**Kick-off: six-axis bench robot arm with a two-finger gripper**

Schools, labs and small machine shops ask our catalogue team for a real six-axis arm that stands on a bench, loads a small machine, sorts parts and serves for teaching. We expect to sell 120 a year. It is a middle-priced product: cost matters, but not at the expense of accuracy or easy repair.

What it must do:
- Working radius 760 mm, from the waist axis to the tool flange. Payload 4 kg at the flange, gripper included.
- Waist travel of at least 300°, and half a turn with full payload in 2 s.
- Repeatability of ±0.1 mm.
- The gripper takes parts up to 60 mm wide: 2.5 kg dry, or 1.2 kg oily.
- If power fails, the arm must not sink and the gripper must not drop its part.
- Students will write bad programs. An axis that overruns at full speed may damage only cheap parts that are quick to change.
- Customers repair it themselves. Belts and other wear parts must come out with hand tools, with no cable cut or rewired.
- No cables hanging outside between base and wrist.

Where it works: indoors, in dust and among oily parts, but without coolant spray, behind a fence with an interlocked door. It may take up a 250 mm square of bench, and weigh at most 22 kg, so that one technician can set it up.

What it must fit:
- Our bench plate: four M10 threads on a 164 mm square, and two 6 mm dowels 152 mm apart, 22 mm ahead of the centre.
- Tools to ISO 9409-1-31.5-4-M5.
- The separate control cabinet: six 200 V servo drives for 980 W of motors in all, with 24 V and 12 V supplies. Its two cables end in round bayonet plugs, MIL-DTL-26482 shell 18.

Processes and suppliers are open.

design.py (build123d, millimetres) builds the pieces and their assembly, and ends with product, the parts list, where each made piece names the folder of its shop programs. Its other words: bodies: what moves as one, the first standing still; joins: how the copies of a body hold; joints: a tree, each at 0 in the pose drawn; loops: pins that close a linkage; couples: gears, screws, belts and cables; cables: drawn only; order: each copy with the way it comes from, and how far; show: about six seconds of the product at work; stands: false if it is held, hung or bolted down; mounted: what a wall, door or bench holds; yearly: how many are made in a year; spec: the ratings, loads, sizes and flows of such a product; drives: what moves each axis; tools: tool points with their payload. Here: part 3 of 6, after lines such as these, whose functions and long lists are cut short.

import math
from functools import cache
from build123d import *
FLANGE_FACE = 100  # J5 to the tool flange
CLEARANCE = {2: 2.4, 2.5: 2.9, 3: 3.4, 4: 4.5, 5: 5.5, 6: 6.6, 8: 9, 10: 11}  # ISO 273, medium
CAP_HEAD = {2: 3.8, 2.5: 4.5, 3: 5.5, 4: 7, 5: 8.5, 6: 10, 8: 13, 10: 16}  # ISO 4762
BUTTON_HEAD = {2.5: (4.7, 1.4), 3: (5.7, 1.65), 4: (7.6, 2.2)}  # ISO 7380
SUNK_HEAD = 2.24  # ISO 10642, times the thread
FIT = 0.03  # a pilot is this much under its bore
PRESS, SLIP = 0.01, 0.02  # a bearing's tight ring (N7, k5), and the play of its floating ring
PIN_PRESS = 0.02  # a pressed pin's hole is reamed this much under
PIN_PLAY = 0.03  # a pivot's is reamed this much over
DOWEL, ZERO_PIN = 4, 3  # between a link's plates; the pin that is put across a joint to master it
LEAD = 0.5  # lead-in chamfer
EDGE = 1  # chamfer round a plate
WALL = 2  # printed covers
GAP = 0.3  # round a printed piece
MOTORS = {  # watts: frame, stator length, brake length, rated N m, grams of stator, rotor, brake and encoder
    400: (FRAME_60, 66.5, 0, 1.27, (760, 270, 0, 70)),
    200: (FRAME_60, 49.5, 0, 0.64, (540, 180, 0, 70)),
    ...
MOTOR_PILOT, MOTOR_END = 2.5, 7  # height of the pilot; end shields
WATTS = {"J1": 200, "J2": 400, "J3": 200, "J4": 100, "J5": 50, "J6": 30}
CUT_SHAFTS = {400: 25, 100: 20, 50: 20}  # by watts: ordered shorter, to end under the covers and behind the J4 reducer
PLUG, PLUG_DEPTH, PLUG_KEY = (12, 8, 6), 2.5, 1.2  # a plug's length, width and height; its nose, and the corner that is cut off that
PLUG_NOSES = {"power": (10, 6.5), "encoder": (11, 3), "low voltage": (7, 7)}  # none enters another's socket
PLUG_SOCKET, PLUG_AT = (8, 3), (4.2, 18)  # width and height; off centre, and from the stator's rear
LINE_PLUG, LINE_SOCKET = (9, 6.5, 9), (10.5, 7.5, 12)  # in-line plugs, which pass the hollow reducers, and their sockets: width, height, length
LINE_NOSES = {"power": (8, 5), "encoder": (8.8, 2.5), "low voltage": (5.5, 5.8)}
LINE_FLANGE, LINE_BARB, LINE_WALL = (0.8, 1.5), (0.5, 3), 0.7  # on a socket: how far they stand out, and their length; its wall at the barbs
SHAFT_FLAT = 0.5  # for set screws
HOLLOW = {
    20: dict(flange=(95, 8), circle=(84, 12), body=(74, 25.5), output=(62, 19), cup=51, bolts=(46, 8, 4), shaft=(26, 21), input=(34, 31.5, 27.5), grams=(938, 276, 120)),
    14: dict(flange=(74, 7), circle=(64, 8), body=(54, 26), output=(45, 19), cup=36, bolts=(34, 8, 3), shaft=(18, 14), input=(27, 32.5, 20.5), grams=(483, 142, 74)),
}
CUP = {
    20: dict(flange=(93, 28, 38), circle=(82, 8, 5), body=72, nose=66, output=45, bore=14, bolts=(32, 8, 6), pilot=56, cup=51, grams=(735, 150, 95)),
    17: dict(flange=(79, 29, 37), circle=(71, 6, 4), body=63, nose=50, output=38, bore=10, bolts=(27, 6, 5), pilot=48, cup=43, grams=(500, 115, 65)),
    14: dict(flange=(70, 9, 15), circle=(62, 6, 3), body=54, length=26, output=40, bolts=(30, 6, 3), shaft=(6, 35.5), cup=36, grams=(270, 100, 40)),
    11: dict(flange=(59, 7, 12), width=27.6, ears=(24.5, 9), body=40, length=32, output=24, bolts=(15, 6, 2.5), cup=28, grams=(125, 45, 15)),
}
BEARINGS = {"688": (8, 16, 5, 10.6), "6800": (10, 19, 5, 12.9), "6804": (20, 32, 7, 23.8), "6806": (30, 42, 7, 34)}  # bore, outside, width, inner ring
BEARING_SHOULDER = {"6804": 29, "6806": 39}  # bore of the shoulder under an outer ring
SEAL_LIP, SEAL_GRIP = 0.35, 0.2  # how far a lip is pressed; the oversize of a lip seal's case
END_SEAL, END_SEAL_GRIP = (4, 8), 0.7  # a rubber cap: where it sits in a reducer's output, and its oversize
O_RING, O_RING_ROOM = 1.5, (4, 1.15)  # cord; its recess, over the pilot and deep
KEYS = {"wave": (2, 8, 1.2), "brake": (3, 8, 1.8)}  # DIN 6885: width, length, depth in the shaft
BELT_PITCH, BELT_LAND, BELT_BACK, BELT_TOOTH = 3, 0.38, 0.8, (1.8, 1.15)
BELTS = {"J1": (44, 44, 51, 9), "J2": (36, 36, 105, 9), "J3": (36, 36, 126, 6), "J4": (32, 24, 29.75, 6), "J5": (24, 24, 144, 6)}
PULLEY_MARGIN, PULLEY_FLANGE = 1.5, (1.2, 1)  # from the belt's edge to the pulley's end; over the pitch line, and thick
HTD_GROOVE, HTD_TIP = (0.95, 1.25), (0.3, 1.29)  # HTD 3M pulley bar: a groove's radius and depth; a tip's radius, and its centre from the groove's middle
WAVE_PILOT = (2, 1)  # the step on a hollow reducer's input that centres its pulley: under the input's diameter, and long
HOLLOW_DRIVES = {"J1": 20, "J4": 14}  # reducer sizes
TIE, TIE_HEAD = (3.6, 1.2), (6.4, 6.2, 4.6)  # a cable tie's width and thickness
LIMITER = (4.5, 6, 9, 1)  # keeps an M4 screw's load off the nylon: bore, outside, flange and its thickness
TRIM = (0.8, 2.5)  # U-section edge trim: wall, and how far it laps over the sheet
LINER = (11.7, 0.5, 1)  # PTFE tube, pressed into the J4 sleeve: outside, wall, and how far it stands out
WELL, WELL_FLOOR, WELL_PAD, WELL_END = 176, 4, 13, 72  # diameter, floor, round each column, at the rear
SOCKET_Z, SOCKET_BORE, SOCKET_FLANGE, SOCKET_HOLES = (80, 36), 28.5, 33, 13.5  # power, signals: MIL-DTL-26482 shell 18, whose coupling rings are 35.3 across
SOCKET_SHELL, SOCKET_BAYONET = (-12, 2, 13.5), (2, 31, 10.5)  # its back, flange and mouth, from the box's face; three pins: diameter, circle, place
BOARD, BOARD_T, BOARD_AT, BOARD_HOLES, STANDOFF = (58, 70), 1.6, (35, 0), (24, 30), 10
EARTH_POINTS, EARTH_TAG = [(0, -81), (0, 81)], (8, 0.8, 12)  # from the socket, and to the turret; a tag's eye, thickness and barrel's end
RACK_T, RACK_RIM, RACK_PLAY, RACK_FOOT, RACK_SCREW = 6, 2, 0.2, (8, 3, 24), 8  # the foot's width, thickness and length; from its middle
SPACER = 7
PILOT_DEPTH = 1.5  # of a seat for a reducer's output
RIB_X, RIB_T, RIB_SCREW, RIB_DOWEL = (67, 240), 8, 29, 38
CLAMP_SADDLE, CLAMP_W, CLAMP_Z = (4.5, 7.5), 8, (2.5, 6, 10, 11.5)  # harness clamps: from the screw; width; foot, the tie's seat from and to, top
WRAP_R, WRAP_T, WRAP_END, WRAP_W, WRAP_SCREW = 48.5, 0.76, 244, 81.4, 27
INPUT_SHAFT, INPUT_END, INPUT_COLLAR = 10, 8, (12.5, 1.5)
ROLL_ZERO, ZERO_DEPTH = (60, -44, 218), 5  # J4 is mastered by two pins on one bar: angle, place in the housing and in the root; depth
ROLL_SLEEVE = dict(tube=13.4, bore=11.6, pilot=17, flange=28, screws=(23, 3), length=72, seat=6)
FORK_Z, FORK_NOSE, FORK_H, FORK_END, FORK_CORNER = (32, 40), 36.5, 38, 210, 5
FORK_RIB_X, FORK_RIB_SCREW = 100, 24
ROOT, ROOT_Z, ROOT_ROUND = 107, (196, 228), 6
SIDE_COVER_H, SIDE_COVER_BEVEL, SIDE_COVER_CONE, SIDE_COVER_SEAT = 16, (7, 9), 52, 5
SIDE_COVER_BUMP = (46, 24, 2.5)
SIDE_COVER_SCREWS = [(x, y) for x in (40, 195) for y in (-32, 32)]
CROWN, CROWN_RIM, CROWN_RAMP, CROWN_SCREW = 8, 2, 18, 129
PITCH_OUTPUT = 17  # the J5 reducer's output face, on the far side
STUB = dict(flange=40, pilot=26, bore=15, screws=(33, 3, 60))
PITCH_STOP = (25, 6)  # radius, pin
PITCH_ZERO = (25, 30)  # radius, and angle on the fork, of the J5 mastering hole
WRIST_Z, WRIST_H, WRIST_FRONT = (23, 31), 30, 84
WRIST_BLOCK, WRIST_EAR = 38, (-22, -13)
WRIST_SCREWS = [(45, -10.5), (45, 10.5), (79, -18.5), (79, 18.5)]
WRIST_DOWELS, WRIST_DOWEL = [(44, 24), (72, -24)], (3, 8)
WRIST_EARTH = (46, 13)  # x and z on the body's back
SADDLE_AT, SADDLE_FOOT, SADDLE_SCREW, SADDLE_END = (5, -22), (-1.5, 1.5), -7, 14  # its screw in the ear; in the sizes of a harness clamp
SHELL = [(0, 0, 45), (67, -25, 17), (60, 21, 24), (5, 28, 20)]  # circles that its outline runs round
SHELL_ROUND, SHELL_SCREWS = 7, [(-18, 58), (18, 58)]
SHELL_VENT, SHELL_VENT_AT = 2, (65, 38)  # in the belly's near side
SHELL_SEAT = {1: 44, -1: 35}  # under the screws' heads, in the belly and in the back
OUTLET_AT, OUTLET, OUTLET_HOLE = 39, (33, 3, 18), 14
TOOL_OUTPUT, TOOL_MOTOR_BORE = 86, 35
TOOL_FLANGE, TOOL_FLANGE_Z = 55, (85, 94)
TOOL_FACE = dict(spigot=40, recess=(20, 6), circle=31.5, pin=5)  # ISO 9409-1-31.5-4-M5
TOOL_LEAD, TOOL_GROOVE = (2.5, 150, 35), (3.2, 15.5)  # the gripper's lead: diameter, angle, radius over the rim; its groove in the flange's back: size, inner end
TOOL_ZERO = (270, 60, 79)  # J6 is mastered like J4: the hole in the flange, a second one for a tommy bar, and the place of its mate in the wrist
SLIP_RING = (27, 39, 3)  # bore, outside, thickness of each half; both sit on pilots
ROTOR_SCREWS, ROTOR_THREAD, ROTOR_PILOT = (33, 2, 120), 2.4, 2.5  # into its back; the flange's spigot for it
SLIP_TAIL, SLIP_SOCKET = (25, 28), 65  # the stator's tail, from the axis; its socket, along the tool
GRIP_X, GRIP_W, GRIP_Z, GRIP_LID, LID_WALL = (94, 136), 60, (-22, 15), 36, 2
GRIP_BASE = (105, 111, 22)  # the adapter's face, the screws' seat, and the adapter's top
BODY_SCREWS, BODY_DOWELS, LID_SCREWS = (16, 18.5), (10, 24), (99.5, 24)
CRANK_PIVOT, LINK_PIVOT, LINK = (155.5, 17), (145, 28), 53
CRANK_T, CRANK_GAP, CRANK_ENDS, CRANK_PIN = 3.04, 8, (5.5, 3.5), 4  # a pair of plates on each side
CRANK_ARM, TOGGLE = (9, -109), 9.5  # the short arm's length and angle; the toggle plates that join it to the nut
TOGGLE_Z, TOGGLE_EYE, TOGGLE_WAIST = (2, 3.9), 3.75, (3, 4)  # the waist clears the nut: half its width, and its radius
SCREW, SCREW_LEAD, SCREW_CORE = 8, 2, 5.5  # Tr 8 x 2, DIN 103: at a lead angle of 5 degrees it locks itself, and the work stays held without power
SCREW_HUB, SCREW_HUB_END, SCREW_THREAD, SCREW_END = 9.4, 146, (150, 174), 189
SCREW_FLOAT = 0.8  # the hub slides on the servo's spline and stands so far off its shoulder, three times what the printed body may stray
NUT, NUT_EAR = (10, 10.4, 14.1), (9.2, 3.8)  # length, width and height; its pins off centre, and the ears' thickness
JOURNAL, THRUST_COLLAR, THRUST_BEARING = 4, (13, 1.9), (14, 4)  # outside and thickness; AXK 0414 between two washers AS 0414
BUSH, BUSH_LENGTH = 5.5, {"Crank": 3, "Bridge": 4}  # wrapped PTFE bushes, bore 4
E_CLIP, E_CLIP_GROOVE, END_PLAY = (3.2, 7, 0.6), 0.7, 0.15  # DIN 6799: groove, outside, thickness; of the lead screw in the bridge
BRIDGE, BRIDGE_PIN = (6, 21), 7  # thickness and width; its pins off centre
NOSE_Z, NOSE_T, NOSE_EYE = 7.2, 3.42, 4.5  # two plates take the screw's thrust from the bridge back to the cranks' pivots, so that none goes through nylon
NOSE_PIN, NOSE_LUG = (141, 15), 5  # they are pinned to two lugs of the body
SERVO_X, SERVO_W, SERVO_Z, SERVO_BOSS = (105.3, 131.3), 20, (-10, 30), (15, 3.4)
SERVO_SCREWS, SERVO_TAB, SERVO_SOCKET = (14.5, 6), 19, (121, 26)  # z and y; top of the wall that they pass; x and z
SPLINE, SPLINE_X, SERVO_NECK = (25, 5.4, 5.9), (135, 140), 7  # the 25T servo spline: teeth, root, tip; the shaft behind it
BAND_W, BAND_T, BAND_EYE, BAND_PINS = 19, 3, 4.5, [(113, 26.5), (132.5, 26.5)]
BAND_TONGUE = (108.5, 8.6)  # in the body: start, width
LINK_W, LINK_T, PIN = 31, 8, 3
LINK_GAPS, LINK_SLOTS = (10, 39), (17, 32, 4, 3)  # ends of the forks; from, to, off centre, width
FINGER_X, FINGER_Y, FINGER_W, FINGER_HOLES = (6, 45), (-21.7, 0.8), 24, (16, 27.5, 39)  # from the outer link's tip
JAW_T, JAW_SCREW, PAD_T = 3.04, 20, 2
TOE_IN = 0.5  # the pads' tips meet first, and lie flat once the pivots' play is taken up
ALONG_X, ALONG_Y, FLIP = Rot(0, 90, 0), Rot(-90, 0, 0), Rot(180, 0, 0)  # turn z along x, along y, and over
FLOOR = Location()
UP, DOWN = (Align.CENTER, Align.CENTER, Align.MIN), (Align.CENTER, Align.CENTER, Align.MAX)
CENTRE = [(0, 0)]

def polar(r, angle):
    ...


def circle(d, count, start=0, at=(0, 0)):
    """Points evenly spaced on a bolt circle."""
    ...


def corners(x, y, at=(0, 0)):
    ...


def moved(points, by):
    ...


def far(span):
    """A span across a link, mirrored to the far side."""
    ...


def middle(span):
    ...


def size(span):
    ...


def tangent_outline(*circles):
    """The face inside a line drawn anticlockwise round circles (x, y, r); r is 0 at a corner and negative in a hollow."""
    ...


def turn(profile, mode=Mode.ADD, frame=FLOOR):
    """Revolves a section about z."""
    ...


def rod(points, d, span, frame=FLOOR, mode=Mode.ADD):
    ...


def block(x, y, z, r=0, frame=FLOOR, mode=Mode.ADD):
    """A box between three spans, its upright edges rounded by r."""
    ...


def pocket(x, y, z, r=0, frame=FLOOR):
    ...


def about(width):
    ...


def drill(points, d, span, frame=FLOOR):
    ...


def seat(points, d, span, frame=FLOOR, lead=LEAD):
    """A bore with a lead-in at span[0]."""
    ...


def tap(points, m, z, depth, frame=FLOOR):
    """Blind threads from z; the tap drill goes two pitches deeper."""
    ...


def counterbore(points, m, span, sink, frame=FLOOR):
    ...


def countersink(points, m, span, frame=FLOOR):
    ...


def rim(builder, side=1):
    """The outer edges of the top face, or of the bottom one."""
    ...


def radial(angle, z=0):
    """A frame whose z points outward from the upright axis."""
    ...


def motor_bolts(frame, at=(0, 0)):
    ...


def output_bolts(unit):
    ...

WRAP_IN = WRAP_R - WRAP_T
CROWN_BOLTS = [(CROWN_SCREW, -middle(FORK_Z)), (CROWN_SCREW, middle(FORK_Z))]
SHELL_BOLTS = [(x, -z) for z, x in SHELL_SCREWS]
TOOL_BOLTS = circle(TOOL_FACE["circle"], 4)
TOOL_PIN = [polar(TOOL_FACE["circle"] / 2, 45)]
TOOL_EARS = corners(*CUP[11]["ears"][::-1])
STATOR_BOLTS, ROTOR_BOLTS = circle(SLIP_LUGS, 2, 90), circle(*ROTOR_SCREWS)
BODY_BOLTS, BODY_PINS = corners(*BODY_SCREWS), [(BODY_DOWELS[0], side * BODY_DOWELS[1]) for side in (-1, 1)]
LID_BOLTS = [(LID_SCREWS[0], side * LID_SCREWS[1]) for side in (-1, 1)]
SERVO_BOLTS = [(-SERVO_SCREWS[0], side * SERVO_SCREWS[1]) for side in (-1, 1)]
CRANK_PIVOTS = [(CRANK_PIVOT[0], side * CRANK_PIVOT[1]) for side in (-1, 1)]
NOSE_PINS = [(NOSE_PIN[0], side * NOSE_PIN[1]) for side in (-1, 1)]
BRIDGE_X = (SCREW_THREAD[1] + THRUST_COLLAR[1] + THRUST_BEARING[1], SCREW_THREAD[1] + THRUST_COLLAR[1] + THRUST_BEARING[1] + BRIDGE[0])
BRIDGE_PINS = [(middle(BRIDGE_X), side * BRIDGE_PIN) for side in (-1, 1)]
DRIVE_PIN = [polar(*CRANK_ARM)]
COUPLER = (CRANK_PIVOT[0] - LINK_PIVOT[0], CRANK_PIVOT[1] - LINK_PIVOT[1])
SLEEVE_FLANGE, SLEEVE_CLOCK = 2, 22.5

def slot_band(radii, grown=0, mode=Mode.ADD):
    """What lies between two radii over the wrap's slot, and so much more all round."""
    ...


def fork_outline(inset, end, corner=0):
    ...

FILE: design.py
def side_cover_body(inset):
    cone, end = SIDE_COVER_CONE - inset * math.sqrt(2), ROOT_Z[1] - GAP - inset
    with BuildPart() as body:
        with BuildSketch(Plane.XY.offset(-inset)):
            add(fork_outline(LEAD + inset, ROOT_Z[1] + 20))
        extrude(amount=SIDE_COVER_H)
        top = body.faces().sort_by(Axis.Z)[-1]
        chamfer(top.edges().sort_by(Axis.X)[:-1], *(b - inset * 0.6 for b in SIDE_COVER_BEVEL), reference=top)
        fillet(rim(body).sort_by(Axis.X)[:-1], 7 - inset)
        turn([(0, -ROOT), (2 * ROOT, -ROOT), (2 * ROOT, ROOT_Z[1] - ROOT + cone), (2 * (cone + ROOT_Z[1] - end), end), (0, end)], Mode.INTERSECT,
             Pos(0, 0, -FORK_Z[1]) * ALONG_X)
    return body.part


def make_side_cover():
    with BuildPart() as room:
        add(side_cover_body(WALL))
        drill(SIDE_COVER_SCREWS, 10, (-WALL, SIDE_COVER_H))
    with BuildPart() as cover:
        add(side_cover_body(0))
        base, top, height = SIDE_COVER_BUMP
        with Locations((0, 0, SIDE_COVER_H)):
            Cone(base / 2, top / 2, height, align=UP)
        fillet(rim(cover), 25)
        add(room.part, mode=Mode.SUBTRACT)
        drill(SIDE_COVER_SCREWS, CLEARANCE[3], (0, SIDE_COVER_H))
        drill(SIDE_COVER_SCREWS, 6, (SIDE_COVER_SEAT, SIDE_COVER_H))
    return cover.part


def crown_body(inset):
    half, start, end = FORK_Z[1], FORK_RIB_X - RIB_T / 2, ROOT_Z[0] - GAP
    with BuildPart() as body:
        with BuildSketch(Plane.YZ.offset(start)):
            with BuildLine():
                ThreePointArc((-half, CROWN_RIM - inset), (0, CROWN - inset), (half, CROWN_RIM - inset))
                Polyline((half, CROWN_RIM - inset), (half, -2 * inset), (-half, -2 * inset), (-half, CROWN_RIM - inset))
            make_face()
        extrude(amount=end - start)
        with BuildSketch(Plane.XZ):
            Polygon((start - 1, 1.2 - inset), (start + CROWN_RAMP + 2, CROWN + 1 - inset), (start - 1, CROWN + 1), align=None)
        extrude(amount=half, both=True, mode=Mode.SUBTRACT)
        if inset:
            block((start + RIB_T, end - inset), about(2 * FORK_Z[0]), about(3 * CROWN), 4, mode=Mode.INTERSECT)
    return body.part


CROWN_SEAT = 3


def make_crown_cover():
    """Lies on the top or bottom edges of the fork plates, with z outward."""
    with BuildPart() as cover:
        add(crown_body(0))
        add(crown_body(WALL), mode=Mode.SUBTRACT)
        drill(CROWN_BOLTS, CLEARANCE[3], (0, CROWN))
        drill(CROWN_BOLTS, 6.2, (CROWN_SEAT, CROWN))
    return cover.part


STUB_TOP, STUB_END = FORK_Z[1] + 2.5, WRIST_Z[1] - BEARINGS["6804"][2]
STUB_SECTION = [(STUB["bore"], STUB_TOP, EDGE), (STUB["bore"], STUB_END, LEAD), (BEARINGS["6804"][0] - SLIP, STUB_END, LEAD), (BEARINGS["6804"][0] - SLIP, FORK_Z[0]),
                (STUB["pilot"] - FIT, FORK_Z[0], LEAD), (STUB["pilot"] - FIT, FORK_Z[1]), (STUB["flange"], FORK_Z[1]), (STUB["flange"], STUB_TOP, 0.3)]


def make_wrist_stub():
    with BuildPart() as stub:
        turn(STUB_SECTION)
        drill(circle(*STUB["screws"]), CLEARANCE[3], (FORK_Z[1], STUB_TOP))
    return stub.part


# ================================================================ Wrist

TOOL_SEAT = TOOL_OUTPUT - CUP[11]["flange"][2]
TOOL_BACK = TOOL_OUTPUT - CUP[11]["length"]
WRIST_SINK, PITCH_NOSE_ROOM, TOOL_SLOT = 3.5, CUP[14]["body"] + 1.5, CUP[11]["width"] + 0.4
TAIL_WAY = PLUG_SOCKET[0] + 2  # for the slip ring's tail


def wrist_outline(grown=0, front=WRIST_FRONT):
    h = WRIST_H + grown
    return tangent_outline((0, 0, h), (front, -h, 0), (front, h, 0))


def make_wrist_body():
    pitch, tool = CUP[14], CUP[11]
    with BuildPart() as body:
        with BuildSketch(Plane.XY.offset(WRIST_EAR[0])):
            add(wrist_outline())
        extrude(amount=size(WRIST_EAR))
        block((WRIST_BLOCK, WRIST_FRONT), about(2 * WRIST_H), (-WRIST_Z[1], WRIST_Z[0]))
        drill(CENTRE, PITCH_NOSE_ROOM, (WRIST_EAR[0], -PITCH_OUTPUT - PILOT_DEPTH))
        seat(CENTRE, pitch["output"], (-PITCH_OUTPUT - PILOT_DEPTH, -PITCH_OUTPUT))
        countersink(output_bolts(pitch), 3, (WRIST_EAR[1], -PITCH_OUTPUT))
        pocket((TOOL_SEAT, WRIST_FRONT), about(2 * WRIST_H), about(TOOL_SLOT))
        drill(CENTRE, tool["body"], (WRIST_FRONT, TOOL_BACK - 1), ALONG_X)
        drill(CENTRE, TOOL_MOTOR_BORE, (WRIST_FRONT, WRIST_BLOCK - 1), ALONG_X)
        pocket((WRIST_BLOCK, TOOL_SEAT), (-WRIST_H, GAP - SLIP_TAIL[0]), about(TAIL_WAY))
        tap(TOOL_EARS, 3, TOOL_SEAT, -7, ALONG_X)
        tap([(WRIST_EARTH[0], -WRIST_EARTH[1])], 4, -WRIST_H, 8.5, ALONG_Y)
        drill([SADDLE_AT], 3, WRIST_EAR)
        tap(WRIST_SCREWS, 3, WRIST_Z[0], -5.5)
        drill(WRIST_DOWELS, WRIST_DOWEL[0] - PIN_PRESS, (WRIST_Z[0] - WRIST_DOWEL[1] / 2 - 1, WRIST_Z[0]))
        drill([(TOOL_ZERO[2], 0)], ZERO_PIN, (-WRIST_Z[1], ZERO_DEPTH - WRIST_Z[1]))
        for side in (-1, 1):
            tap(SHELL_BOLTS, 3, side * WRIST_H, -side * 7, ALONG_Y)
    return body.part


def make_wrist_plate():
    through, bearing = WRIST_Z[::-1], BEARINGS["6804"]
    with BuildPart() as plate:
        with BuildSketch(Plane.XY.offset(WRIST_Z[0])):
            add(wrist_outline())
        extrude(amount=size(WRIST_Z))
        chamfer(rim(plate), LEAD)
        seat(CENTRE, bearing[1] - PRESS, (WRIST_Z[1], STUB_END))
        drill(CENTRE, BEARING_SHOULDER["6804"], through)
        counterbore(WRIST_SCREWS, 3, through, WRIST_SINK)
        drill(WRIST_DOWELS, WRIST_DOWEL[0], (WRIST_Z[0], WRIST_Z[0] + WRIST_DOWEL[1] / 2 + 1))
        drill([(PITCH_STOP[0], 0)], PITCH_STOP[1] - PIN_PRESS, through)
        drill([polar(PITCH_ZERO[0], PITCH_ZERO[1] + 180)], ZERO_PIN, through)
    return plate.part


def shell_body(inset):
    with BuildPart() as body:
        with BuildSketch():
            add(tangent_outline(*[(x, y, r - inset) for x, y, r in SHELL]))
        extrude(amount=WRIST_Z[1] - inset, both=True)
        fillet(rim(body) + rim(body, -1), SHELL_ROUND - inset)
    return body.part


OUTLET_SEAT = -43.2  # a flat on the shell's back


def wrist_shell(side):
    """side is 1 for the belly and -1 for the back. Both come off with the fork closed, and bare the loop, the plugs and the earth point."""
    h, heads_at = WRIST_H + GAP, side * SHELL_SEAT[side]
    with BuildPart() as room:
        add(shell_body(WALL))
        drill(SHELL_BOLTS, 10, (side * WRIST_H, side * 2 * WRIST_H), ALONG_Y)
        drill([(OUTLET_AT, 0)], OUTLET_HOLE + 10, (OUTLET_SEAT + 3, OUTLET_SEAT - 2), ALONG_Y)
    with BuildPart() as shell:
        add(shell_body(0))
        add(room.part, mode=Mode.SUBTRACT)
        split(bisect_by=Plane.XZ.offset(-side * GAP / 2), keep=Keep.BOTTOM if side > 0 else Keep.TOP)
        with BuildSketch(Plane.XY.offset(WRIST_Z[0])):
            add(wrist_outline(GAP, WRIST_FRONT + 5))
        extrude(amount=size(WRIST_Z), mode=Mode.SUBTRACT)
        pocket((0, WRIST_FRONT + 5), (-h, h), (-WRIST_Z[1], -WRIST_Z[0] - 2))
        pocket((WRIST_FRONT - 15, WRIST_FRONT + 5), (-h, h), about(2 * WRIST_Z[1]))
        drill(CENTRE, CUP[14]["flange"][0] + 2, far(WRIST_Z))
        drill(SHELL_BOLTS, CLEARANCE[3], (side * WRIST_H, heads_at), ALONG_Y)
        drill(SHELL_BOLTS, 6.2, (heads_at, side * 2 * WRIST_H), ALONG_Y)
        if side > 0:
            drill([SHELL_VENT_AT], SHELL_VENT, (WRIST_Z[1], WRIST_Z[1] - 2 * WALL))
        else:
            drill([(OUTLET_AT, 0)], OUTLET_HOLE, (OUTLET_SEAT + 4, OUTLET_SEAT), ALONG_Y)
            drill([(OUTLET_AT, 0)], OUTLET[0] + 1, (OUTLET_SEAT, OUTLET_SEAT - 5), ALONG_Y)
    return shell.part


def make_belly_shell():
    return wrist_shell(1)


def make_back_shell():
    return wrist_shell(-1)


TOOL_FLOOR, TOOL_SINK, ROTOR_SINK = FLANGE_FACE - TOOL_FACE["recess"][1], 3, 9
TOOL_TAIL = TOOL_FLANGE_Z[0] - ROTOR_PILOT
TOOL_FLANGE_SECTION = [(0, TOOL_OUTPUT), (CUP[11]["output"], TOOL_OUTPUT), (CUP[11]["output"], TOOL_TAIL, 0.3), (SLIP_RING[0] - FIT, TOOL_TAIL, 0.3),
                       (SLIP_RING[0] - FIT, TOOL_FLANGE_Z[0]), (TOOL_FLANGE, TOOL_FLANGE_Z[0], LEAD),
                       (TOOL_FLANGE, TOOL_FLANGE_Z[1], LEAD), (TOOL_FACE["spigot"] - FIT, TOOL_FLANGE_Z[1]), (TOOL_FACE["spigot"] - FIT, FLANGE_FACE, LEAD),
                       (TOOL_FACE["recess"][0], FLANGE_FACE, LEAD), (TOOL_FACE["recess"][0], TOOL_FLOOR), (0, TOOL_FLOOR)]


def lead_groove():
    with BuildSketch() as plan:
        with Locations(polar(TOOL_FLANGE / 2, TOOL_LEAD[1])):
            SlotOverall(TOOL_FLANGE - 2 * TOOL_GROOVE[1], TOOL_GROOVE[0], rotation=TOOL_LEAD[1])
    return plan.face()


def make_tool_flange():
    through = (TOOL_FLANGE_Z[0], FLANGE_FACE)
    with BuildPart() as flange:
        turn(TOOL_FLANGE_SECTION)
        counterbore(output_bolts(CUP[11]), 2.5, (TOOL_FLOOR, TOOL_OUTPUT), TOOL_SINK)
        drill(TOOL_BOLTS, 5, through)
        counterbore(ROTOR_BOLTS, 2, through[::-1], ROTOR_SINK)
        drill(TOOL_PIN, TOOL_FACE["pin"], (TOOL_FLOOR - 0.5, FLANGE_FACE))
        with BuildSketch(Plane.XY.offset(TOOL_FLANGE_Z[0])):
            add(lead_groove())
        extrude(amount=TOOL_GROOVE[0], mode=Mode.SUBTRACT)
        for angle in TOOL_ZERO[:2]:
            drill(CENTRE, ZERO_PIN, (TOOL_FLANGE / 2 - ZERO_DEPTH, TOOL_FLANGE / 2), radial(angle, middle(TOOL_FLANGE_Z)))
    return flange.part


# ================================================================ Gripper

GRIP_CORNER, SIDE_PLAY, TIGHT_IN_NYLON = 1.5, 0.2, 0.03
UNDER_LID, LID_SEAT, GRIP_DOWEL = GRIP_W - 2 * (LID_WALL + GAP), GRIP_BASE[2] + 2.5, 10
GRIP_ADAPTER_X = (GRIP_X[0], GRIP_BASE[0])


def make_gripper_adapter():
    """Fits the flange, ISO 9409-1-31.5-4-M5, and stays on it; the gripper comes off it as a unit."""
    face, _, top = GRIP_BASE
    with BuildPart() as adapter:
        block((-top, -GRIP_Z[0]), about(UNDER_LID), GRIP_ADAPTER_X, GRIP_CORNER, ALONG_X)
        seat(CENTRE, TOOL_FACE["spigot"], (GRIP_X[0], FLANGE_FACE), ALONG_X)
        countersink(TOOL_BOLTS, 5, (face, FLANGE_FACE), ALONG_X)
        drill(TOOL_PIN, TOOL_FACE["pin"] - PIN_PRESS, (FLANGE_FACE, face), ALONG_X)
        drill(BODY_BOLTS, 4, GRIP_ADAPTER_X, ALONG_X)
        drill(BODY_PINS, PIN - PIN_PRESS, GRIP_ADAPTER_X, ALONG_X)
        tap(LID_BOLTS, 3, top, -7)
    return adapter.part


def make_gripper_body():
    (face, seat_x, top), front = GRIP_BASE, GRIP_X[1]
    with BuildPart() as body:
        block(GRIP_X, about(GRIP_W), GRIP_Z, GRIP_CORNER)
        pocket(GRIP_ADAPTER_X, about(GRIP_W - 2 * LID_WALL), GRIP_Z)
        block((face, seat_x), about(UNDER_LID), (0, top - GAP))
        block((SERVO_X[1], front), about(SERVO_W), (0, SERVO_TAB))
        with BuildSketch():
            for x, y in NOSE_PINS:
                add(tangent_outline((front, y - NOSE_LUG, 0), (x, y, NOSE_LUG), (front, y + NOSE_LUG, 0)))
        extrude(amount=NOSE_Z - SIDE_PLAY, both=True)
        pocket((face, SERVO_X[1]), about(SERVO_W + 2 * SIDE_PLAY), (SERVO_Z[0] - SIDE_PLAY, top))
        seat(CENTRE, SERVO_BOSS[0] + SIDE_PLAY, (SERVO_X[1], front), ALONG_X)
        drill(SERVO_BOLTS, CLEARANCE[2.5], (SERVO_X[1], front), ALONG_X)
        drill(BODY_BOLTS, LIMITER[1] + SIDE_PLAY, (face, seat_x), ALONG_X)
        drill(BODY_BOLTS, LIMITER[2] + 2 * SIDE_PLAY, (seat_x, front), ALONG_X)
        drill(BODY_PINS, PIN, (face, face + GRIP_DOWEL / 2 + 0.5), ALONG_X)
        drill(NOSE_PINS, CRANK_PIN - TIGHT_IN_NYLON, about(2 * NOSE_Z))
        for side in (-1, 1):
            pocket((BAND_TONGUE[0] - GAP, front), (side * (LINK_PIVOT[1] - BAND_EYE - GAP), side * GRIP_W), about(BAND_TONGUE[1] + 2 * SIDE_PLAY))
            drill([(x, side * y) for x, y in BAND_PINS], PIN, GRIP_Z)
    return body.part


def make_gripper_lid():
    (face, _, top), (d, angle, r), roof = GRIP_BASE, TOOL_LEAD, GRIP_LID - LID_WALL
    inside, (lead_z, lead_y) = about(GRIP_W - 2 * LID_WALL), polar(r, angle)
    with BuildPart() as lid:
        block(GRIP_X, about(GRIP_W), (GRIP_Z[1], GRIP_LID), GRIP_CORNER)
        chamfer(rim(lid), EDGE)
        pocket((face, GRIP_X[1] - LID_WALL), inside, (GRIP_Z[1], roof))
        pocket(GRIP_ADAPTER_X, inside, (GRIP_Z[1], top))
        pocket((GRIP_X[0] + LID_WALL, face), about(2 * LID_SCREWS[1] - 9), (top, roof))
        pocket((SERVO_X[1], GRIP_X[1]), about(SERVO_W + 2 * GAP), (GRIP_Z[1], SERVO_TAB + GAP))
        pocket(GRIP_ADAPTER_X, [lead_y + y for y in about(d + 2 * GAP)], (top - d, d / 2 + GAP - lead_z))  # for the lead
        drill(LID_BOLTS, CLEARANCE[3], (top, GRIP_LID))
        drill(LID_BOLTS, 6.2, (LID_SEAT, GRIP_LID))
    return lid.part

def make_link_bracket():
    """The band along the gripper's side, whose eye carries an outer link."""
    side, (x, y) = GRIP_W / 2, LINK_PIVOT
    with BuildPart() as bracket:
        with BuildSketch(Plane.XY.offset(-BAND_W / 2)):
            add(tangent_outline((GRIP_X[0] + 2, side, 0), (GRIP_X[1] + GAP, side, 0), (GRIP_X[1] + GAP, y - BAND_EYE, 0), (x, y, BAND_EYE), (GRIP_X[1], side + BAND_T, 0),
                                (GRIP_X[0] + 2, side + BAND_T, 0)))
        extrude(amount=BAND_W)
        block((BAND_TONGUE[0], GRIP_X[1] + 1), (y - BAND_EYE, side), about(BAND_TONGUE[1]))
        drill([LINK_PIVOT], PIN + PIN_PLAY, about(BAND_W))
        drill(BAND_PINS, PIN, about(BAND_W))
    return bracket.part


def spline_points(play=0):
    teeth, root, tip = SPLINE
    return [polar(((root, tip)[k % 2] + play) / 2, 180 * k / teeth) for k in range(2 * teeth)]


SCREW_START, SCREW_BORE_END = SPLINE_X[0] + SCREW_FLOAT, SPLINE_X[1] + 3
JOURNAL_R = 0.3  # at the hardened journal's shoulder
SCREW_RELIEF, CLIP_GROOVE = (SCREW_HUB_END, SCREW_THREAD[0]), (BRIDGE_X[1] + END_PLAY + E_CLIP[2] - E_CLIP_GROOVE, BRIDGE_X[1] + END_PLAY + E_CLIP[2])


def lead_screw_section(stock=0):
    """Before it is grooved; stock is left on the journal for grinding."""
    end, journal = SCREW_THREAD[1], JOURNAL - FIT + stock
    return [(0, SCREW_BORE_END + 1), (SPLINE[1], SCREW_BORE_END), (SPLINE[1], SCREW_START), (SCREW_HUB, SCREW_START, LEAD), (SCREW_HUB, SCREW_HUB_END), (SCREW, SCREW_HUB_END),
            (SCREW, end, EDGE), (journal, end, -JOURNAL_R), (journal, SCREW_END, 0.3 + stock / 2), (0, SCREW_END)]


def make_lead_screw():
    """It thrusts against the bridge when the fingers grip, and pulls on its clip to open them. Nothing but torque reaches the servo."""
    with BuildPart() as screw:
        turn(lead_screw_section())
        add(ring(SCREW_CORE, SCREW_HUB, SCREW_RELIEF), mode=Mode.SUBTRACT)
        add(ring(E_CLIP[0], SCREW, CLIP_GROOVE), mode=Mode.SUBTRACT)
        with BuildSketch(Plane.XY.offset(SCREW_START)):
            Polygon(*spline_points(), align=None)
        extrude(amount=SPLINE_X[1] + 2 - SCREW_START, mode=Mode.SUBTRACT)
    return screw.part


NUT_PINS = [(0, -NUT_EAR[0]), (0, NUT_EAR[0])]


def make_lead_nut():
    """It slides between the nose plates, which keep it from turning. It is greased with its thread and its pins."""
    with BuildPart() as nut:
        with BuildSketch() as plan:
            Rectangle(*NUT[:2])
            SlotCenterToCenter(2 * NUT_EAR[0], NUT[0], rotation=90)
        extrude(amount=NUT_EAR[1] / 2, both=True)
        block(about(NUT[0]), about(NUT[1]), about(NUT[2]))
        drill(CENTRE, SCREW, about(NUT[0]), ALONG_X)
        drill(NUT_PINS, CRANK_PIN + PIN_PLAY, about(NUT_EAR[1]))
    return nut.part


def toggle_outline():
    half, r = TOGGLE_WAIST
    return tangent_outline((0, 0, TOGGLE_EYE), (TOGGLE / 2, -half - r, -r), (TOGGLE, 0, TOGGLE_EYE), (TOGGLE / 2, half + r, -r))


def make_toggle_plate():
    """One lies on each face of the nut's ear, tight on its pin; the other eye runs on the cranks' drive pin."""
    through = (0, size(TOGGLE_Z))
    with BuildPart() as plate:
        with BuildSketch():
            add(toggle_outline())
        extrude(amount=through[1])
        drill(CENTRE, CRANK_PIN - PIN_PRESS, through)
        drill([(TOGGLE, 0)], CRANK_PIN + PIN_PLAY, through)
    return plate.part


def make_thrust_collar():
    """Backs the thrust bearing's thin washer."""
    with BuildPart() as collar:
        rod(CENTRE, THRUST_COLLAR[0], (0, THRUST_COLLAR[1]))
        seat(CENTRE, JOURNAL, (0, THRUST_COLLAR[1]), lead=JOURNAL_R)
    return collar.part


def make_thrust_bridge():
    with BuildPart() as bridge:
        block(BRIDGE_X, about(BRIDGE[1]), about(2 * NOSE_Z))
        drill(CENTRE, BUSH, BRIDGE_X, ALONG_X)
        drill(BRIDGE_PINS, PIN - PIN_PRESS, about(2 * NOSE_Z))
    return bridge.part


def nose_outline():
    (x, y), (pivot, off), start, end, half = NOSE_PIN, CRANK_PIVOT, GRIP_X[1] + GAP, BRIDGE_X[1] + 1, BRIDGE[1] / 2
    return tangent_outline((start + 2, 2 - y - NOSE_EYE, 2), (pivot, -off, NOSE_EYE), (end - 2, 2 - half, 2), (end - 2, half - 2, 2), (pivot, off, NOSE_EYE),
                           (start + 2, y + NOSE_EYE - 2, 2))


def make_nose_plate():
    with BuildPart() as plate:
        with BuildSketch():
            add(nose_outline())
        extrude(amount=NOSE_T)
        drill(NOSE_PINS + CRANK_PIVOTS, CRANK_PIN - PIN_PRESS, (0, NOSE_T))
        drill(BRIDGE_PINS, PIN - PIN_PRESS, (0, NOSE_T))
    return plate.part


def crank_outline():
    hub, tip = CRANK_ENDS
    return tangent_outline((0, 0, hub), (*DRIVE_PIN[0], TOGGLE_EYE), (hub + 1, -hub - 2, -2.5), (LINK, 0, tip))


def make_crank():
    """A bell crank; one lies on each side of the toggle plates."""
    with BuildPart() as crank:
        with BuildSketch():
            add(crank_outline())
        extrude(amount=CRANK_T)
        drill(CENTRE, BUSH, (0, CRANK_T))
        drill(DRIVE_PIN, CRANK_PIN - PIN_PRESS, (0, CRANK_T))
        drill([(LINK, 0)], PIN - PIN_PRESS, (0, CRANK_T))
    return crank.part


def make_outer_link():
    start, end, off, width = LINK_SLOTS
    with BuildPart() as link:
        with BuildSketch(Plane.XY.offset(-LINK_W / 2)):
            with Locations((LINK / 2, 0)):
                SlotCenterToCenter(LINK, LINK_T)
        extrude(amount=LINK_W)
        for gap in ((-LINK_T, LINK_GAPS[0]), (LINK_GAPS[1], LINK + LINK_T)):
            pocket(gap, about(LINK_T), about(BAND_W + 2 * GAP))
        for side in (-1, 1):
            pocket((start, end), about(LINK_T), [side * off + z for z in about(width)])
        drill([(0, 0), (LINK, 0)], PIN - TIGHT_IN_NYLON, about(LINK_W))
    return link.part


JAW_SEAT = Pos(middle(FINGER_X), FINGER_Y[0]) * Rot(0, 0, -TOE_IN) * ALONG_Y * FLIP  # z toward the work
JAW_HOLES, JAW_SCREW_SEAT = [(x - middle(FINGER_X), 0) for x in FINGER_HOLES], JAW_T - GAP - JAW_SCREW


def make_finger():
    (start, end), (inner, outer), toe = FINGER_X, FINGER_Y, size(FINGER_X) / 2 * math.tan(math.radians(TOE_IN))
    room, through = CRANK_ENDS[1] + 1, (0, -size(FINGER_Y) - 1)
    with BuildPart() as finger:
        with BuildSketch(Plane.XY.offset(-BAND_W / 2)):
            add(tangent_outline((0, 0, 3.8), (start + 1, COUPLER[1] + room, 0), (start + 1, outer - 0.5, 0)))
        extrude(amount=BAND_W)
        with BuildSketch(Plane.XY.offset(-FINGER_W / 2)) as tip:
            Polygon((start, inner + toe), (end, inner - toe), (end, outer - 3), (start, outer), align=None)
            fillet(tip.vertices().group_by(Axis.X)[-1].sort_by(Axis.Y)[-1], 3)
        extrude(amount=FINGER_W)
        for side in (-1, 1):
            pocket((0, COUPLER[0] + room), (inner, COUPLER[1] + room), (side * (CRANK_GAP / 2 - SIDE_PLAY), side * (CRANK_GAP / 2 + CRANK_T + SIDE_PLAY)))
        drill([(0, 0), COUPLER], PIN + PIN_PLAY, about(FINGER_W))
        drill(JAW_HOLES, CLEARANCE[3], through, JAW_SEAT)  # the middle one is for a user's own jaws
        drill(JAW_HOLES[::2], 6, (JAW_SCREW_SEAT, through[1]), JAW_SEAT)
    return finger.part


def jaw_outline():
    with BuildSketch() as plan:
        RectangleRounded(size(FINGER_X), FINGER_W, 1)
    return plan.face()


def make_jaw_plate():
    """Carries the pad, and is changed with it."""
    with BuildPart() as plate:
        with BuildSketch():
            add(jaw_outline())
        extrude(amount=JAW_T)
        drill(JAW_HOLES[::2], 3, (0, JAW_T))
    return plate.part


def make_finger_pad():
    with BuildPart() as pad:
        block(about(size(FINGER_X)), about(FINGER_W - 2), (0, PAD_T), 1)
    return pad.part


# ================================================================ Standard parts

HEXAGON_KEY = {2: 1.5, 2.5: 2, 3: 2.5, 4: 3, 5: 4, 6: 5, 8: 6, 10: 8}
PAN_HEAD = {2: (4, 1.6)}  # ISO 7045
NUTS = {4: (7, 3.2), 8: (13, 6.8)}  # ISO 4032: across flats, height
SMALL_SET_SCREW = (3, 4)
WASHER = (3.2, 9, 0.8)  # ISO 7093


def hexagon(flats, span, mode=Mode.ADD):
    with BuildSketch(Plane.XY.offset(min(span))) as plan:
        RegularPolygon(flats / 2, 6, major_radius=False)
    extrude(plan.sketch, abs(size(span)), mode=mode)


def ring(bore, outside, span):
    with BuildPart() as piece:
        rod(CENTRE, outside, span)
        drill(CENTRE, bore, span)
    return piece.part


@cache
def make_screw(standard, m, length):
    if standard in ("ISO4762", "DIN7984"):
        top, key = (m, HEXAGON_KEY[m]) if standard == "ISO4762" else (0.6 * m, 0.7 * m)
        head = [(m, 0), (CAP_HEAD[m], 0), (CAP_HEAD[m], top, m / 10)]
    elif standard == "ISO10642":
        top, key = 0, 0.65 * m
        head = [(m, (m - SUNK_HEAD * m) / 2), (SUNK_HEAD * m, 0)]
    elif standard == "ISO4026":
        top, key, head = 0, m / 2, [(m, 0)]
    else:
        (d, top), key = (BUTTON_HEAD if standard == "ISO7380" else PAN_HEAD)[m], 0.6 * m
        head = [(m, 0), (d, 0), (d, top, -0.75 * top)]
    with BuildPart() as screw:
        turn([(0, -length), (m, -length, m / 10), *head, (0, top)])
        hexagon(key, (top - 0.4 * m, top), Mode.SUBTRACT)
    return screw.part


@cache
def make_pin(d, length):
    with BuildPart() as pin:
        turn([(0, 0), (d, 0, d / 10), (d, length, d / 10), (0, length)])
    return pin.part


@cache
def make_spring_pin(d, length):
    """ISO 8752, as it sits: still a little wider than its hole."""
    with BuildPart() as pin:
        turn([(0.6 * d, 0), (d + 0.04, 0, d / 10), (d + 0.04, length, d / 10), (0.6 * d, length)])
        pocket((0, d), about(0.2), (0, length))
    return pin.part


def make_nut(m):
    flats, height = NUTS[m]
    with BuildPart() as nut:
        hexagon(flats, (0, height))
        turn([(m, 0), (1.16 * flats, 0, 0.08 * flats), (1.16 * flats, height, 0.08 * flats), (m, height)], Mode.INTERSECT)
    return nut.part


def make_washer():
    return ring(*WASHER[:2], (0, WASHER[2]))


def make_spacer(length, m=4, outside=SPACER):
    return ring(m + 0.3, outside, (0, length))


def make_limiter():
    (bore, outside, flange, thickness), length = LIMITER, size(GRIP_BASE[:2])
    with BuildPart() as limiter:
        turn([(bore, -length), (outside, -length, 0.3), (outside, 0), (flange, 0), (flange, thickness), (bore, thickness)])
    return limiter.part


def make_bush(name):
    return ring(JOURNAL + 0.04, BUSH, about(BUSH_LENGTH[name]))


def make_thrust_washer():
    """The washer of the thrust bearing that turns with the screw."""
    return ring(JOURNAL, THRUST_BEARING[0], (0, THRUST_BEARING[1] / 4))


def make_thrust_cage():
    """The needles, and the washer that stands still."""
    return ring(JOURNAL + 0.1, THRUST_BEARING[0], (THRUST_BEARING[1] / 4, THRUST_BEARING[1]))


def make_e_clip():
    groove, outside, thickness = E_CLIP
    with BuildPart() as clip:
        add(ring(groove, outside, (0, thickness)))
        pocket((0, outside), about(0.85 * groove), (0, thickness))
    return clip.part


def make_cable_tie(r, angle):
    """Round a harness clamp's saddle and a bundle of radius r; its head lies at an angle on the bundle, and its tail is cut off."""
    (width, thickness), x, y, z = TIE, CLAMP_SADDLE[0] + 1, CLAMP_W / 2 - 1, middle(CLAMP_Z[1:3])
    centre = (CLAMP_SADDLE[1] + r, 0)
    with BuildPart() as strap:
        with BuildSketch(Plane.XY.offset(z)):
            for more, mode in ((thickness, Mode.ADD), (0, Mode.SUBTRACT)):
                add(tangent_outline((x, y, 1 + more), (x, -y, 1 + more), (*centre, r + more)), mode=mode)
        extrude(amount=width / 2, both=True)
        block(about(TIE_HEAD[1]), about(TIE_HEAD[0]), (r + 0.2, r + TIE_HEAD[2]), 1, Pos(*centre) * radial(angle, z))
    return strap.part


def make_edge_trim():
    """Lines the wrap's slot, whose edges sweep past the harness."""
    wall, lap = TRIM
    with BuildPart() as sheet:
        slot_band((WRAP_IN, WRAP_R), lap)
        slot_band((WRAP_IN - 1, WRAP_R + 1), mode=Mode.SUBTRACT)
    with BuildPart() as trim:
        slot_band((WRAP_IN - wall, WRAP_R + wall), lap)
        slot_band((WRAP_IN - 1, WRAP_R + 1), -wall, Mode.SUBTRACT)
        add(sheet.part, mode=Mode.SUBTRACT)
    return trim.part


def make_standoff():
    with BuildPart() as standoff:
        hexagon(5.5, (0, STANDOFF))
        rod(CENTRE, 3, (-WELL_FLOOR, 0))
        drill(CENTRE, 3, (STANDOFF - 6, STANDOFF))
    return standoff.part


def make_key(name):
    width, length, _ = KEYS[name]
    with BuildPart() as key:
        with BuildSketch():
            SlotOverall(length, width)
        extrude(amount=width)
    return key.part


def make_inner_ring(number):
    bore, _, width, inner = BEARINGS[number]
    return ring(bore, inner, (0, width))


def make_outer_ring(number):
    """With the balls and the seals."""
    _, outside, width, inner = BEARINGS[number]
    land = outside - (outside - inner) * 0.4
    with BuildPart() as outer:
        turn([(inner + 0.1, 0.3), (land, 0.3), (land, 0), (outside, 0, 0.3), (outside, width, 0.3), (land, width), (land, width - 0.3), (inner + 0.1, width - 0.3)])
    return outer.part


def make_lip_seal(bore, outside, width):
    wall, lip, case = (outside - bore) / 3, bore - 2 * SEAL_LIP, outside + SEAL_GRIP
    with BuildPart() as seal:
        turn([(lip, 0), (bore + wall, 0), (bore + wall, width - 1), (outside - wall, width - 1), (outside - wall, 0), (case, 0), (case, width), (bore + wall / 2, width), (lip, 1)])
    return seal.part


def make_end_seal(unit):
    """Keeps a reducer's grease from running out of the bore in its output."""
    d, (low, high) = CUP[unit]["bore"] + END_SEAL_GRIP, END_SEAL
    with BuildPart() as seal:
        turn([(0, low), (d, low), (d, high, LEAD), (d - 3, high), (d - 3, low + 1.5), (0, low + 1.5)])
    return seal.part


def make_o_ring(unit):
    with BuildPart() as o_ring:
        Torus((CUP[unit]["pilot"] + O_RING) / 2, O_RING / 2)
    return o_ring.part


def make_earth_tag():
    eye, thickness, end = EARTH_TAG
    with BuildPart() as tag:
        rod(CENTRE, eye, (0, thickness))
        block((0, end), about(4), (0, thickness))
        rod([(-2, 0)], 4, (eye * 0.75, end), ALONG_X)
        drill(CENTRE, 4.3, (0, thickness))
    return tag.part


def make_round_socket():
    back, flange, mouth = SOCKET_SHELL
    with BuildPart() as socket:
        block(about(SOCKET_FLANGE), about(SOCKET_FLANGE), (0, flange), 3)
        rod(CENTRE, SOCKET_BORE - 0.2, (back, mouth))
        for angle in (0, 120, 240):
            rod(CENTRE, SOCKET_BAYONET[0], (0, SOCKET_BAYONET[1] / 2), radial(angle, SOCKET_BAYONET[2]))
        drill(CENTRE, SOCKET_BORE - 4, (0, mouth))
        pocket((-SOCKET_BORE / 2 + 1, 0), about(2.5), (0, mouth))  # its keyway
        rod(circle(19.5, 16) + circle(12.5, 11) + circle(5.5, 5), 1, (0, mouth / 2))
        drill(corners(SOCKET_HOLES, SOCKET_HOLES), CLEARANCE[3], (0, flange))
    return socket.part


def make_stub_bush():
    """Keeps the wrist's cables off the stub's bore. It is slit, so that its barb passes, and snaps into the chamfers."""
    d, bore = STUB["bore"], STUB["bore"] - 1.4
    with BuildPart() as bush:
        turn([(bore, STUB_END), (d + 0.4, STUB_END), (d + 0.8, STUB_END + 0.1), (d, STUB_END + LEAD), (d, STUB_TOP - EDGE), (d + 2 * EDGE, STUB_TOP), (bore, STUB_TOP)])
        pocket((-d, 0), about(3), (STUB_END, STUB_TOP))
    return bush.part


def make_roll_liner():
    """Keeps the cables that twist in the J4 sleeve off its metal. Its flared end lies in the sleeve's chamfer."""
    d, bore, end = LINER[0], LINER[0] - 2 * LINER[1], -ROLL_SLEEVE["length"] - LINER[2]
    mouth = ROLL_SLEEVE["bore"] + 2 * EDGE
    with BuildPart() as liner:
        turn([(bore, end, 0.2), (d, end, 0.2), (d, SLEEVE_FLANGE - (mouth - d) / 2), (mouth, SLEEVE_FLANGE), (bore, SLEEVE_FLANGE, LEAD)])
    return liner.part


def make_outlet():
    """A blind rubber grommet, whose tip is cut off for an air line to the tool."""
    d, flange, height = OUTLET
    with BuildPart() as outlet:
        turn([(0, height - 1), (2, height - 1), (3, flange), (OUTLET_HOLE - 4, 0), (OUTLET_HOLE - 4, -5), (OUTLET_HOLE + 1.2, -5, 1), (OUTLET_HOLE + 1.2, -3),
              (OUTLET_HOLE, -3), (OUTLET_HOLE, 0),
              (d, 0), (d, flange, EDGE), (0.6 * d, flange + 1.5), (d / 4, flange + 6), (4, flange + 10), (4, height, LEAD), (0, height)])
    return outlet.part


# ================================================================ Belts and pulleys

def pitch_radius(teeth):
    return teeth * BELT_PITCH / math.tau


def belt_run(axis):
    """The slant of a belt's runs, in radians, and their length."""
    first, second, centres, _ = BELTS[axis]
    slant = math.asin((pitch_radius(first) - pitch_radius(second)) / centres)
    return slant, centres * math.cos(slant)


def belt_teeth(axis):
    first, second, _, _ = BELTS[axis]
    slant, run = belt_run(axis)
    return round(2 * run / BELT_PITCH + (first + second) / 2 + (first - second) * slant / math.pi)


def belt_point(axis, s, h):
    """The point that lies s along the belt, clockwise from the top of the reducer's pulley, and h outside the pitch line."""
    (r1, r2), centres, (a, run) = map(pitch_radius, BELTS[axis][:2]), BELTS[axis][2], belt_run(axis)
    wrap = r2 * (math.pi - 2 * a)
    if s < run:
        return (r1 + h) * math.sin(a) + s * math.cos(a), (r1 + h) * math.cos(a) - s * math.sin(a)
    if s < run + wrap:
        return moved([polar(r2 + h, 90 - math.degrees(a + (s - run) / r2))], (centres, 0))[0]
    s -= run + wrap
    if s < run:
        return centres + (r2 + h) * math.sin(a) - s * math.cos(a), -(r2 + h) * math.cos(a) - s * math.sin(a)
    return polar(r1 + h, math.degrees(a - (s - run) / r1) - 90)


def toothed(teeth):
    """The face inside a ring of round teeth, each given by three points."""
    arcs = [Edge.make_three_point_arc(*points) for points in teeth]
    lands = [Edge.make_line(a[2], b[0]) for a, b in zip(teeth, teeth[1:] + teeth[:1])]
    return Face(Wire([edge for pair in zip(arcs, lands) for edge in pair]))


def make_belt(axis):
    (first, second, centres, width), (tooth, depth) = BELTS[axis], BELT_TOOTH
    flanks = (-tooth / 2, 0), (0, depth), (tooth / 2, 0)
    teeth = [[belt_point(axis, (k + 0.5) * BELT_PITCH + u, -BELT_LAND - h) for u, h in flanks] for k in range(belt_teeth(axis))]
    with BuildPart() as belt:
        with BuildSketch():
            add(tangent_outline((0, 0, pitch_radius(first) + BELT_BACK), (centres, 0, pitch_radius(second) + BELT_BACK)))
            add(toothed(teeth), mode=Mode.SUBTRACT)
        extrude(amount=width / 2, both=True)
    return belt.part


def pulley_half(axis):
    return BELTS[axis][3] / 2 + PULLEY_MARGIN


def set_screw_size(shaft):
    return (4, 6) if shaft >= INPUT_SHAFT else SMALL_SET_SCREW


SET_SCREW_ANGLES = (0, 90)  # the first bears on the flat


def make_pulley(axis, teeth, bore, flanged=True):
    """Each belt has one flanged pulley, which guides it, and one that it slides on to from the side."""
    r, half, (tooth, depth), (over, thickness) = pitch_radius(teeth), pulley_half(axis), BELT_TOOTH, PULLEY_FLANGE
    flanks = (-tooth / 2 - 0.15, 0), (0, depth + 0.1), (tooth / 2 + 0.15, 0)
    with BuildPart() as pulley:
        with BuildSketch():
            add(toothed([[polar(r - BELT_LAND - h, math.degrees((k * BELT_PITCH + u) / r)) for u, h in flanks] for k in range(teeth)]))
        extrude(amount=half, both=True)
        for side in (-1, 1) * flanged:
            rod(CENTRE, 2 * (r + over), (side * (half - thickness), side * half))
        drill(CENTRE, bore, about(2 * half))
        for angle in SET_SCREW_ANGLES:
            drill(CENTRE, set_screw_size(bore)[0], (0, r), radial(angle))
    return pulley.part


def make_motor_pulley(axis):
    return make_pulley(axis, BELTS[axis][1], MOTORS[WATTS[axis]][0]["shaft"], axis in HOLLOW_DRIVES)


def input_bolts(unit):
    return circle(HOLLOW[unit]["input"][2], 6)


def tip_diameter(axis):
    return 2 * (pitch_radius(BELTS[axis][0]) - BELT_LAND)


def pulley_bar(axis):
    """The section of bought HTD 3M pulley bar: round grooves, flared flanks and rounded tips."""
    teeth, r, (groove, depth), (tip, off) = BELTS[axis][0], tip_diameter(axis) / 2, HTD_GROOVE, HTD_TIP
    aside = math.degrees(off / (r - tip))
    tooth = (r - tip, -aside, tip), (r - depth + groove, 0, -groove), (r - tip, aside, tip)
    return tangent_outline(*[(*polar(at, 360 * k / teeth + angle), radius) for k in range(teeth) for at, angle, radius in tooth])


def hollow_pulley_span(axis):
    return PULLEY_FLANGE[1] - pulley_half(axis), pulley_half(axis) + WAVE_PILOT[1]


def hollow_pulley_section(axis):
    """What is turned of the bar: its ends, its bore, and the recess that centres it on the wave generator."""
    unit, (low, high), outside = HOLLOW[HOLLOW_DRIVES[axis]], hollow_pulley_span(axis), tip_diameter(axis) + 0.2
    recess, bore = unit["input"][0] - WAVE_PILOT[0] + FIT, unit["shaft"][1]
    return [(bore, low, LEAD), (outside, low, LEAD), (outside, high, LEAD), (recess, high, 0.3), (recess, pulley_half(axis)), (bore, pulley_half(axis))]


def hollow_pulley(axis):
    """It has no flanges: the motor's pulley guides the belt."""
    span = hollow_pulley_span(axis)
    with BuildPart() as pulley:
        with BuildSketch(Plane.XY.offset(span[0])):
            add(pulley_bar(axis))
        extrude(amount=size(span))
        turn(hollow_pulley_section(axis), Mode.INTERSECT)
        drill(input_bolts(HOLLOW_DRIVES[axis]), 3.2, span)
    return pulley.part


def make_j1_input_pulley():
    return hollow_pulley("J1")


def make_j4_input_pulley():
    return hollow_pulley("J4")


# ================================================================ Motors and brakes; z = 0 is the mounting face, and the shaft points up

def plug_nose(nose, frame, mode):
    x, y = (side / 2 for side in nose)
    with BuildSketch(Plane(frame)) as plan:
        Polygon((-x, -y), (x, -y), (x, y - PLUG_KEY), (x - PLUG_KEY, y), (-x, y), align=None)
    extrude(plan.sketch, -PLUG_DEPTH, mode=mode)


def socket(kind, frame, length=0, foot=0):
    """A keyed socket whose mouth lies on the frame."""
    block((-PLUG[0] / 2, PLUG[0] / 2 + length), about(PLUG_SOCKET[0]), (-PLUG_SOCKET[1] - foot, 0), frame=frame)
    plug_nose(PLUG_NOSES[kind], frame, Mode.SUBTRACT)


def make_plug(kind):
    with BuildPart() as plug:
        block(about(PLUG[0]), about(PLUG[1]), (0, PLUG[2]), 1)
        plug_nose(PLUG_NOSES[kind], FLOOR, Mode.ADD)
    return plug.part


@cache
def make_line_plug(kind):
    with BuildPart() as plug:
        block(about(LINE_PLUG[0]), about(LINE_PLUG[1]), (0, LINE_PLUG[2]), 1)
        plug_nose(LINE_NOSES[kind], FLOOR, Mode.ADD)
    return plug.part


LINE_FLOOR = -2 * PLUG_DEPTH  # of a socket's hollow back


@cache
def make_line_socket(kind):
    """Its mouth lies on z = 0. It snaps into a rack, by a barb on each of its two sprung sides."""
    (width, height, length), (lip, flange), (barb, ramp) = LINE_SOCKET, LINE_FLANGE, LINE_BARB
    catch = -flange - RACK_T - 0.1
    with BuildPart() as piece:
        block(about(width), about(height), (-length, 0))
        block(about(width + 2 * lip), about(height + 2 * lip), (-flange, 0))
        with BuildSketch(Plane.XZ):
            Polygon((-width / 2 - barb, catch), (-width / 2, catch - ramp), (width / 2, catch - ramp), (width / 2 + barb, catch), align=None)
        extrude(amount=height / 4, both=True)
        pocket(about(width - 2 * LINE_WALL), about(height), (-length, LINE_FLOOR))
        plug_nose(LINE_NOSES[kind], FLOOR, Mode.SUBTRACT)
    return piece.part


def motor_length(watts):
    return MOTORS[watts][1] + MOTORS[watts][2]


def motor_socket(watts, side):
    """side is 1 for the power and -1 for the encoder."""
    return Pos(MOTORS[watts][0]["side"] / 2 + PLUG_SOCKET[1], side * PLUG_AT[0], PLUG_AT[1] - motor_length(watts)) * ALONG_X


def magnet_span(watts):
    return MOTOR_END - MOTORS[watts][1], -MOTOR_END


def motor_brake_span(watts):
    return 3 - motor_length(watts), -MOTORS[watts][1]


@cache
def make_stator(watts):
    frame, length = MOTORS[watts][0], motor_length(watts)
    side, screw = frame["side"], frame["screw"]
    relief = polar(frame["circle"] / 2, 45)[0] - CAP_HEAD[screw] / 2 - GAP
    with BuildPart() as stator:
        block(about(side), about(side), (-length, 0), side / 10)
        rod(CENTRE, frame["pilot"] - FIT, (0, MOTOR_PILOT))
        for x, y in corners(1, 1):
            pocket((x * relief, x * side), (y * relief, y * side), (-length, -frame["flange"]), screw / 2)
        drill(motor_bolts(frame), CLEARANCE[screw], (-frame["flange"], 0))
        drill(CENTRE, frame["shaft"] + 0.08, (-length, MOTOR_PILOT))
        drill(CENTRE, side / 2 + 1, magnet_span(watts))
        if MOTORS[watts][2]:
            drill(CENTRE, frame["encoder"][0] - 4, motor_brake_span(watts))
        socket("power", motor_socket(watts, 1))
    return stator.part


@cache
def make_rotor(watts):
    frame, (rear, front) = MOTORS[watts][0], magnet_span(watts)
    reach = CUT_SHAFTS.get(watts, frame["reach"])
    with BuildPart() as rotor:
        rod(CENTRE, frame["shaft"], (-motor_length(watts) - 6, reach))
        rod(CENTRE, frame["side"] / 2, (rear + 0.1, front - 0.1))
        pocket((frame["shaft"] / 2 - SHAFT_FLAT, frame["shaft"]), about(frame["shaft"]), (MOTOR_PILOT + 1, reach))
    return rotor.part


def make_motor_brake(watts):
    frame = MOTORS[watts][0]
    return ring(frame["shaft"] + 0.08, frame["encoder"][0] - 4, motor_brake_span(watts))
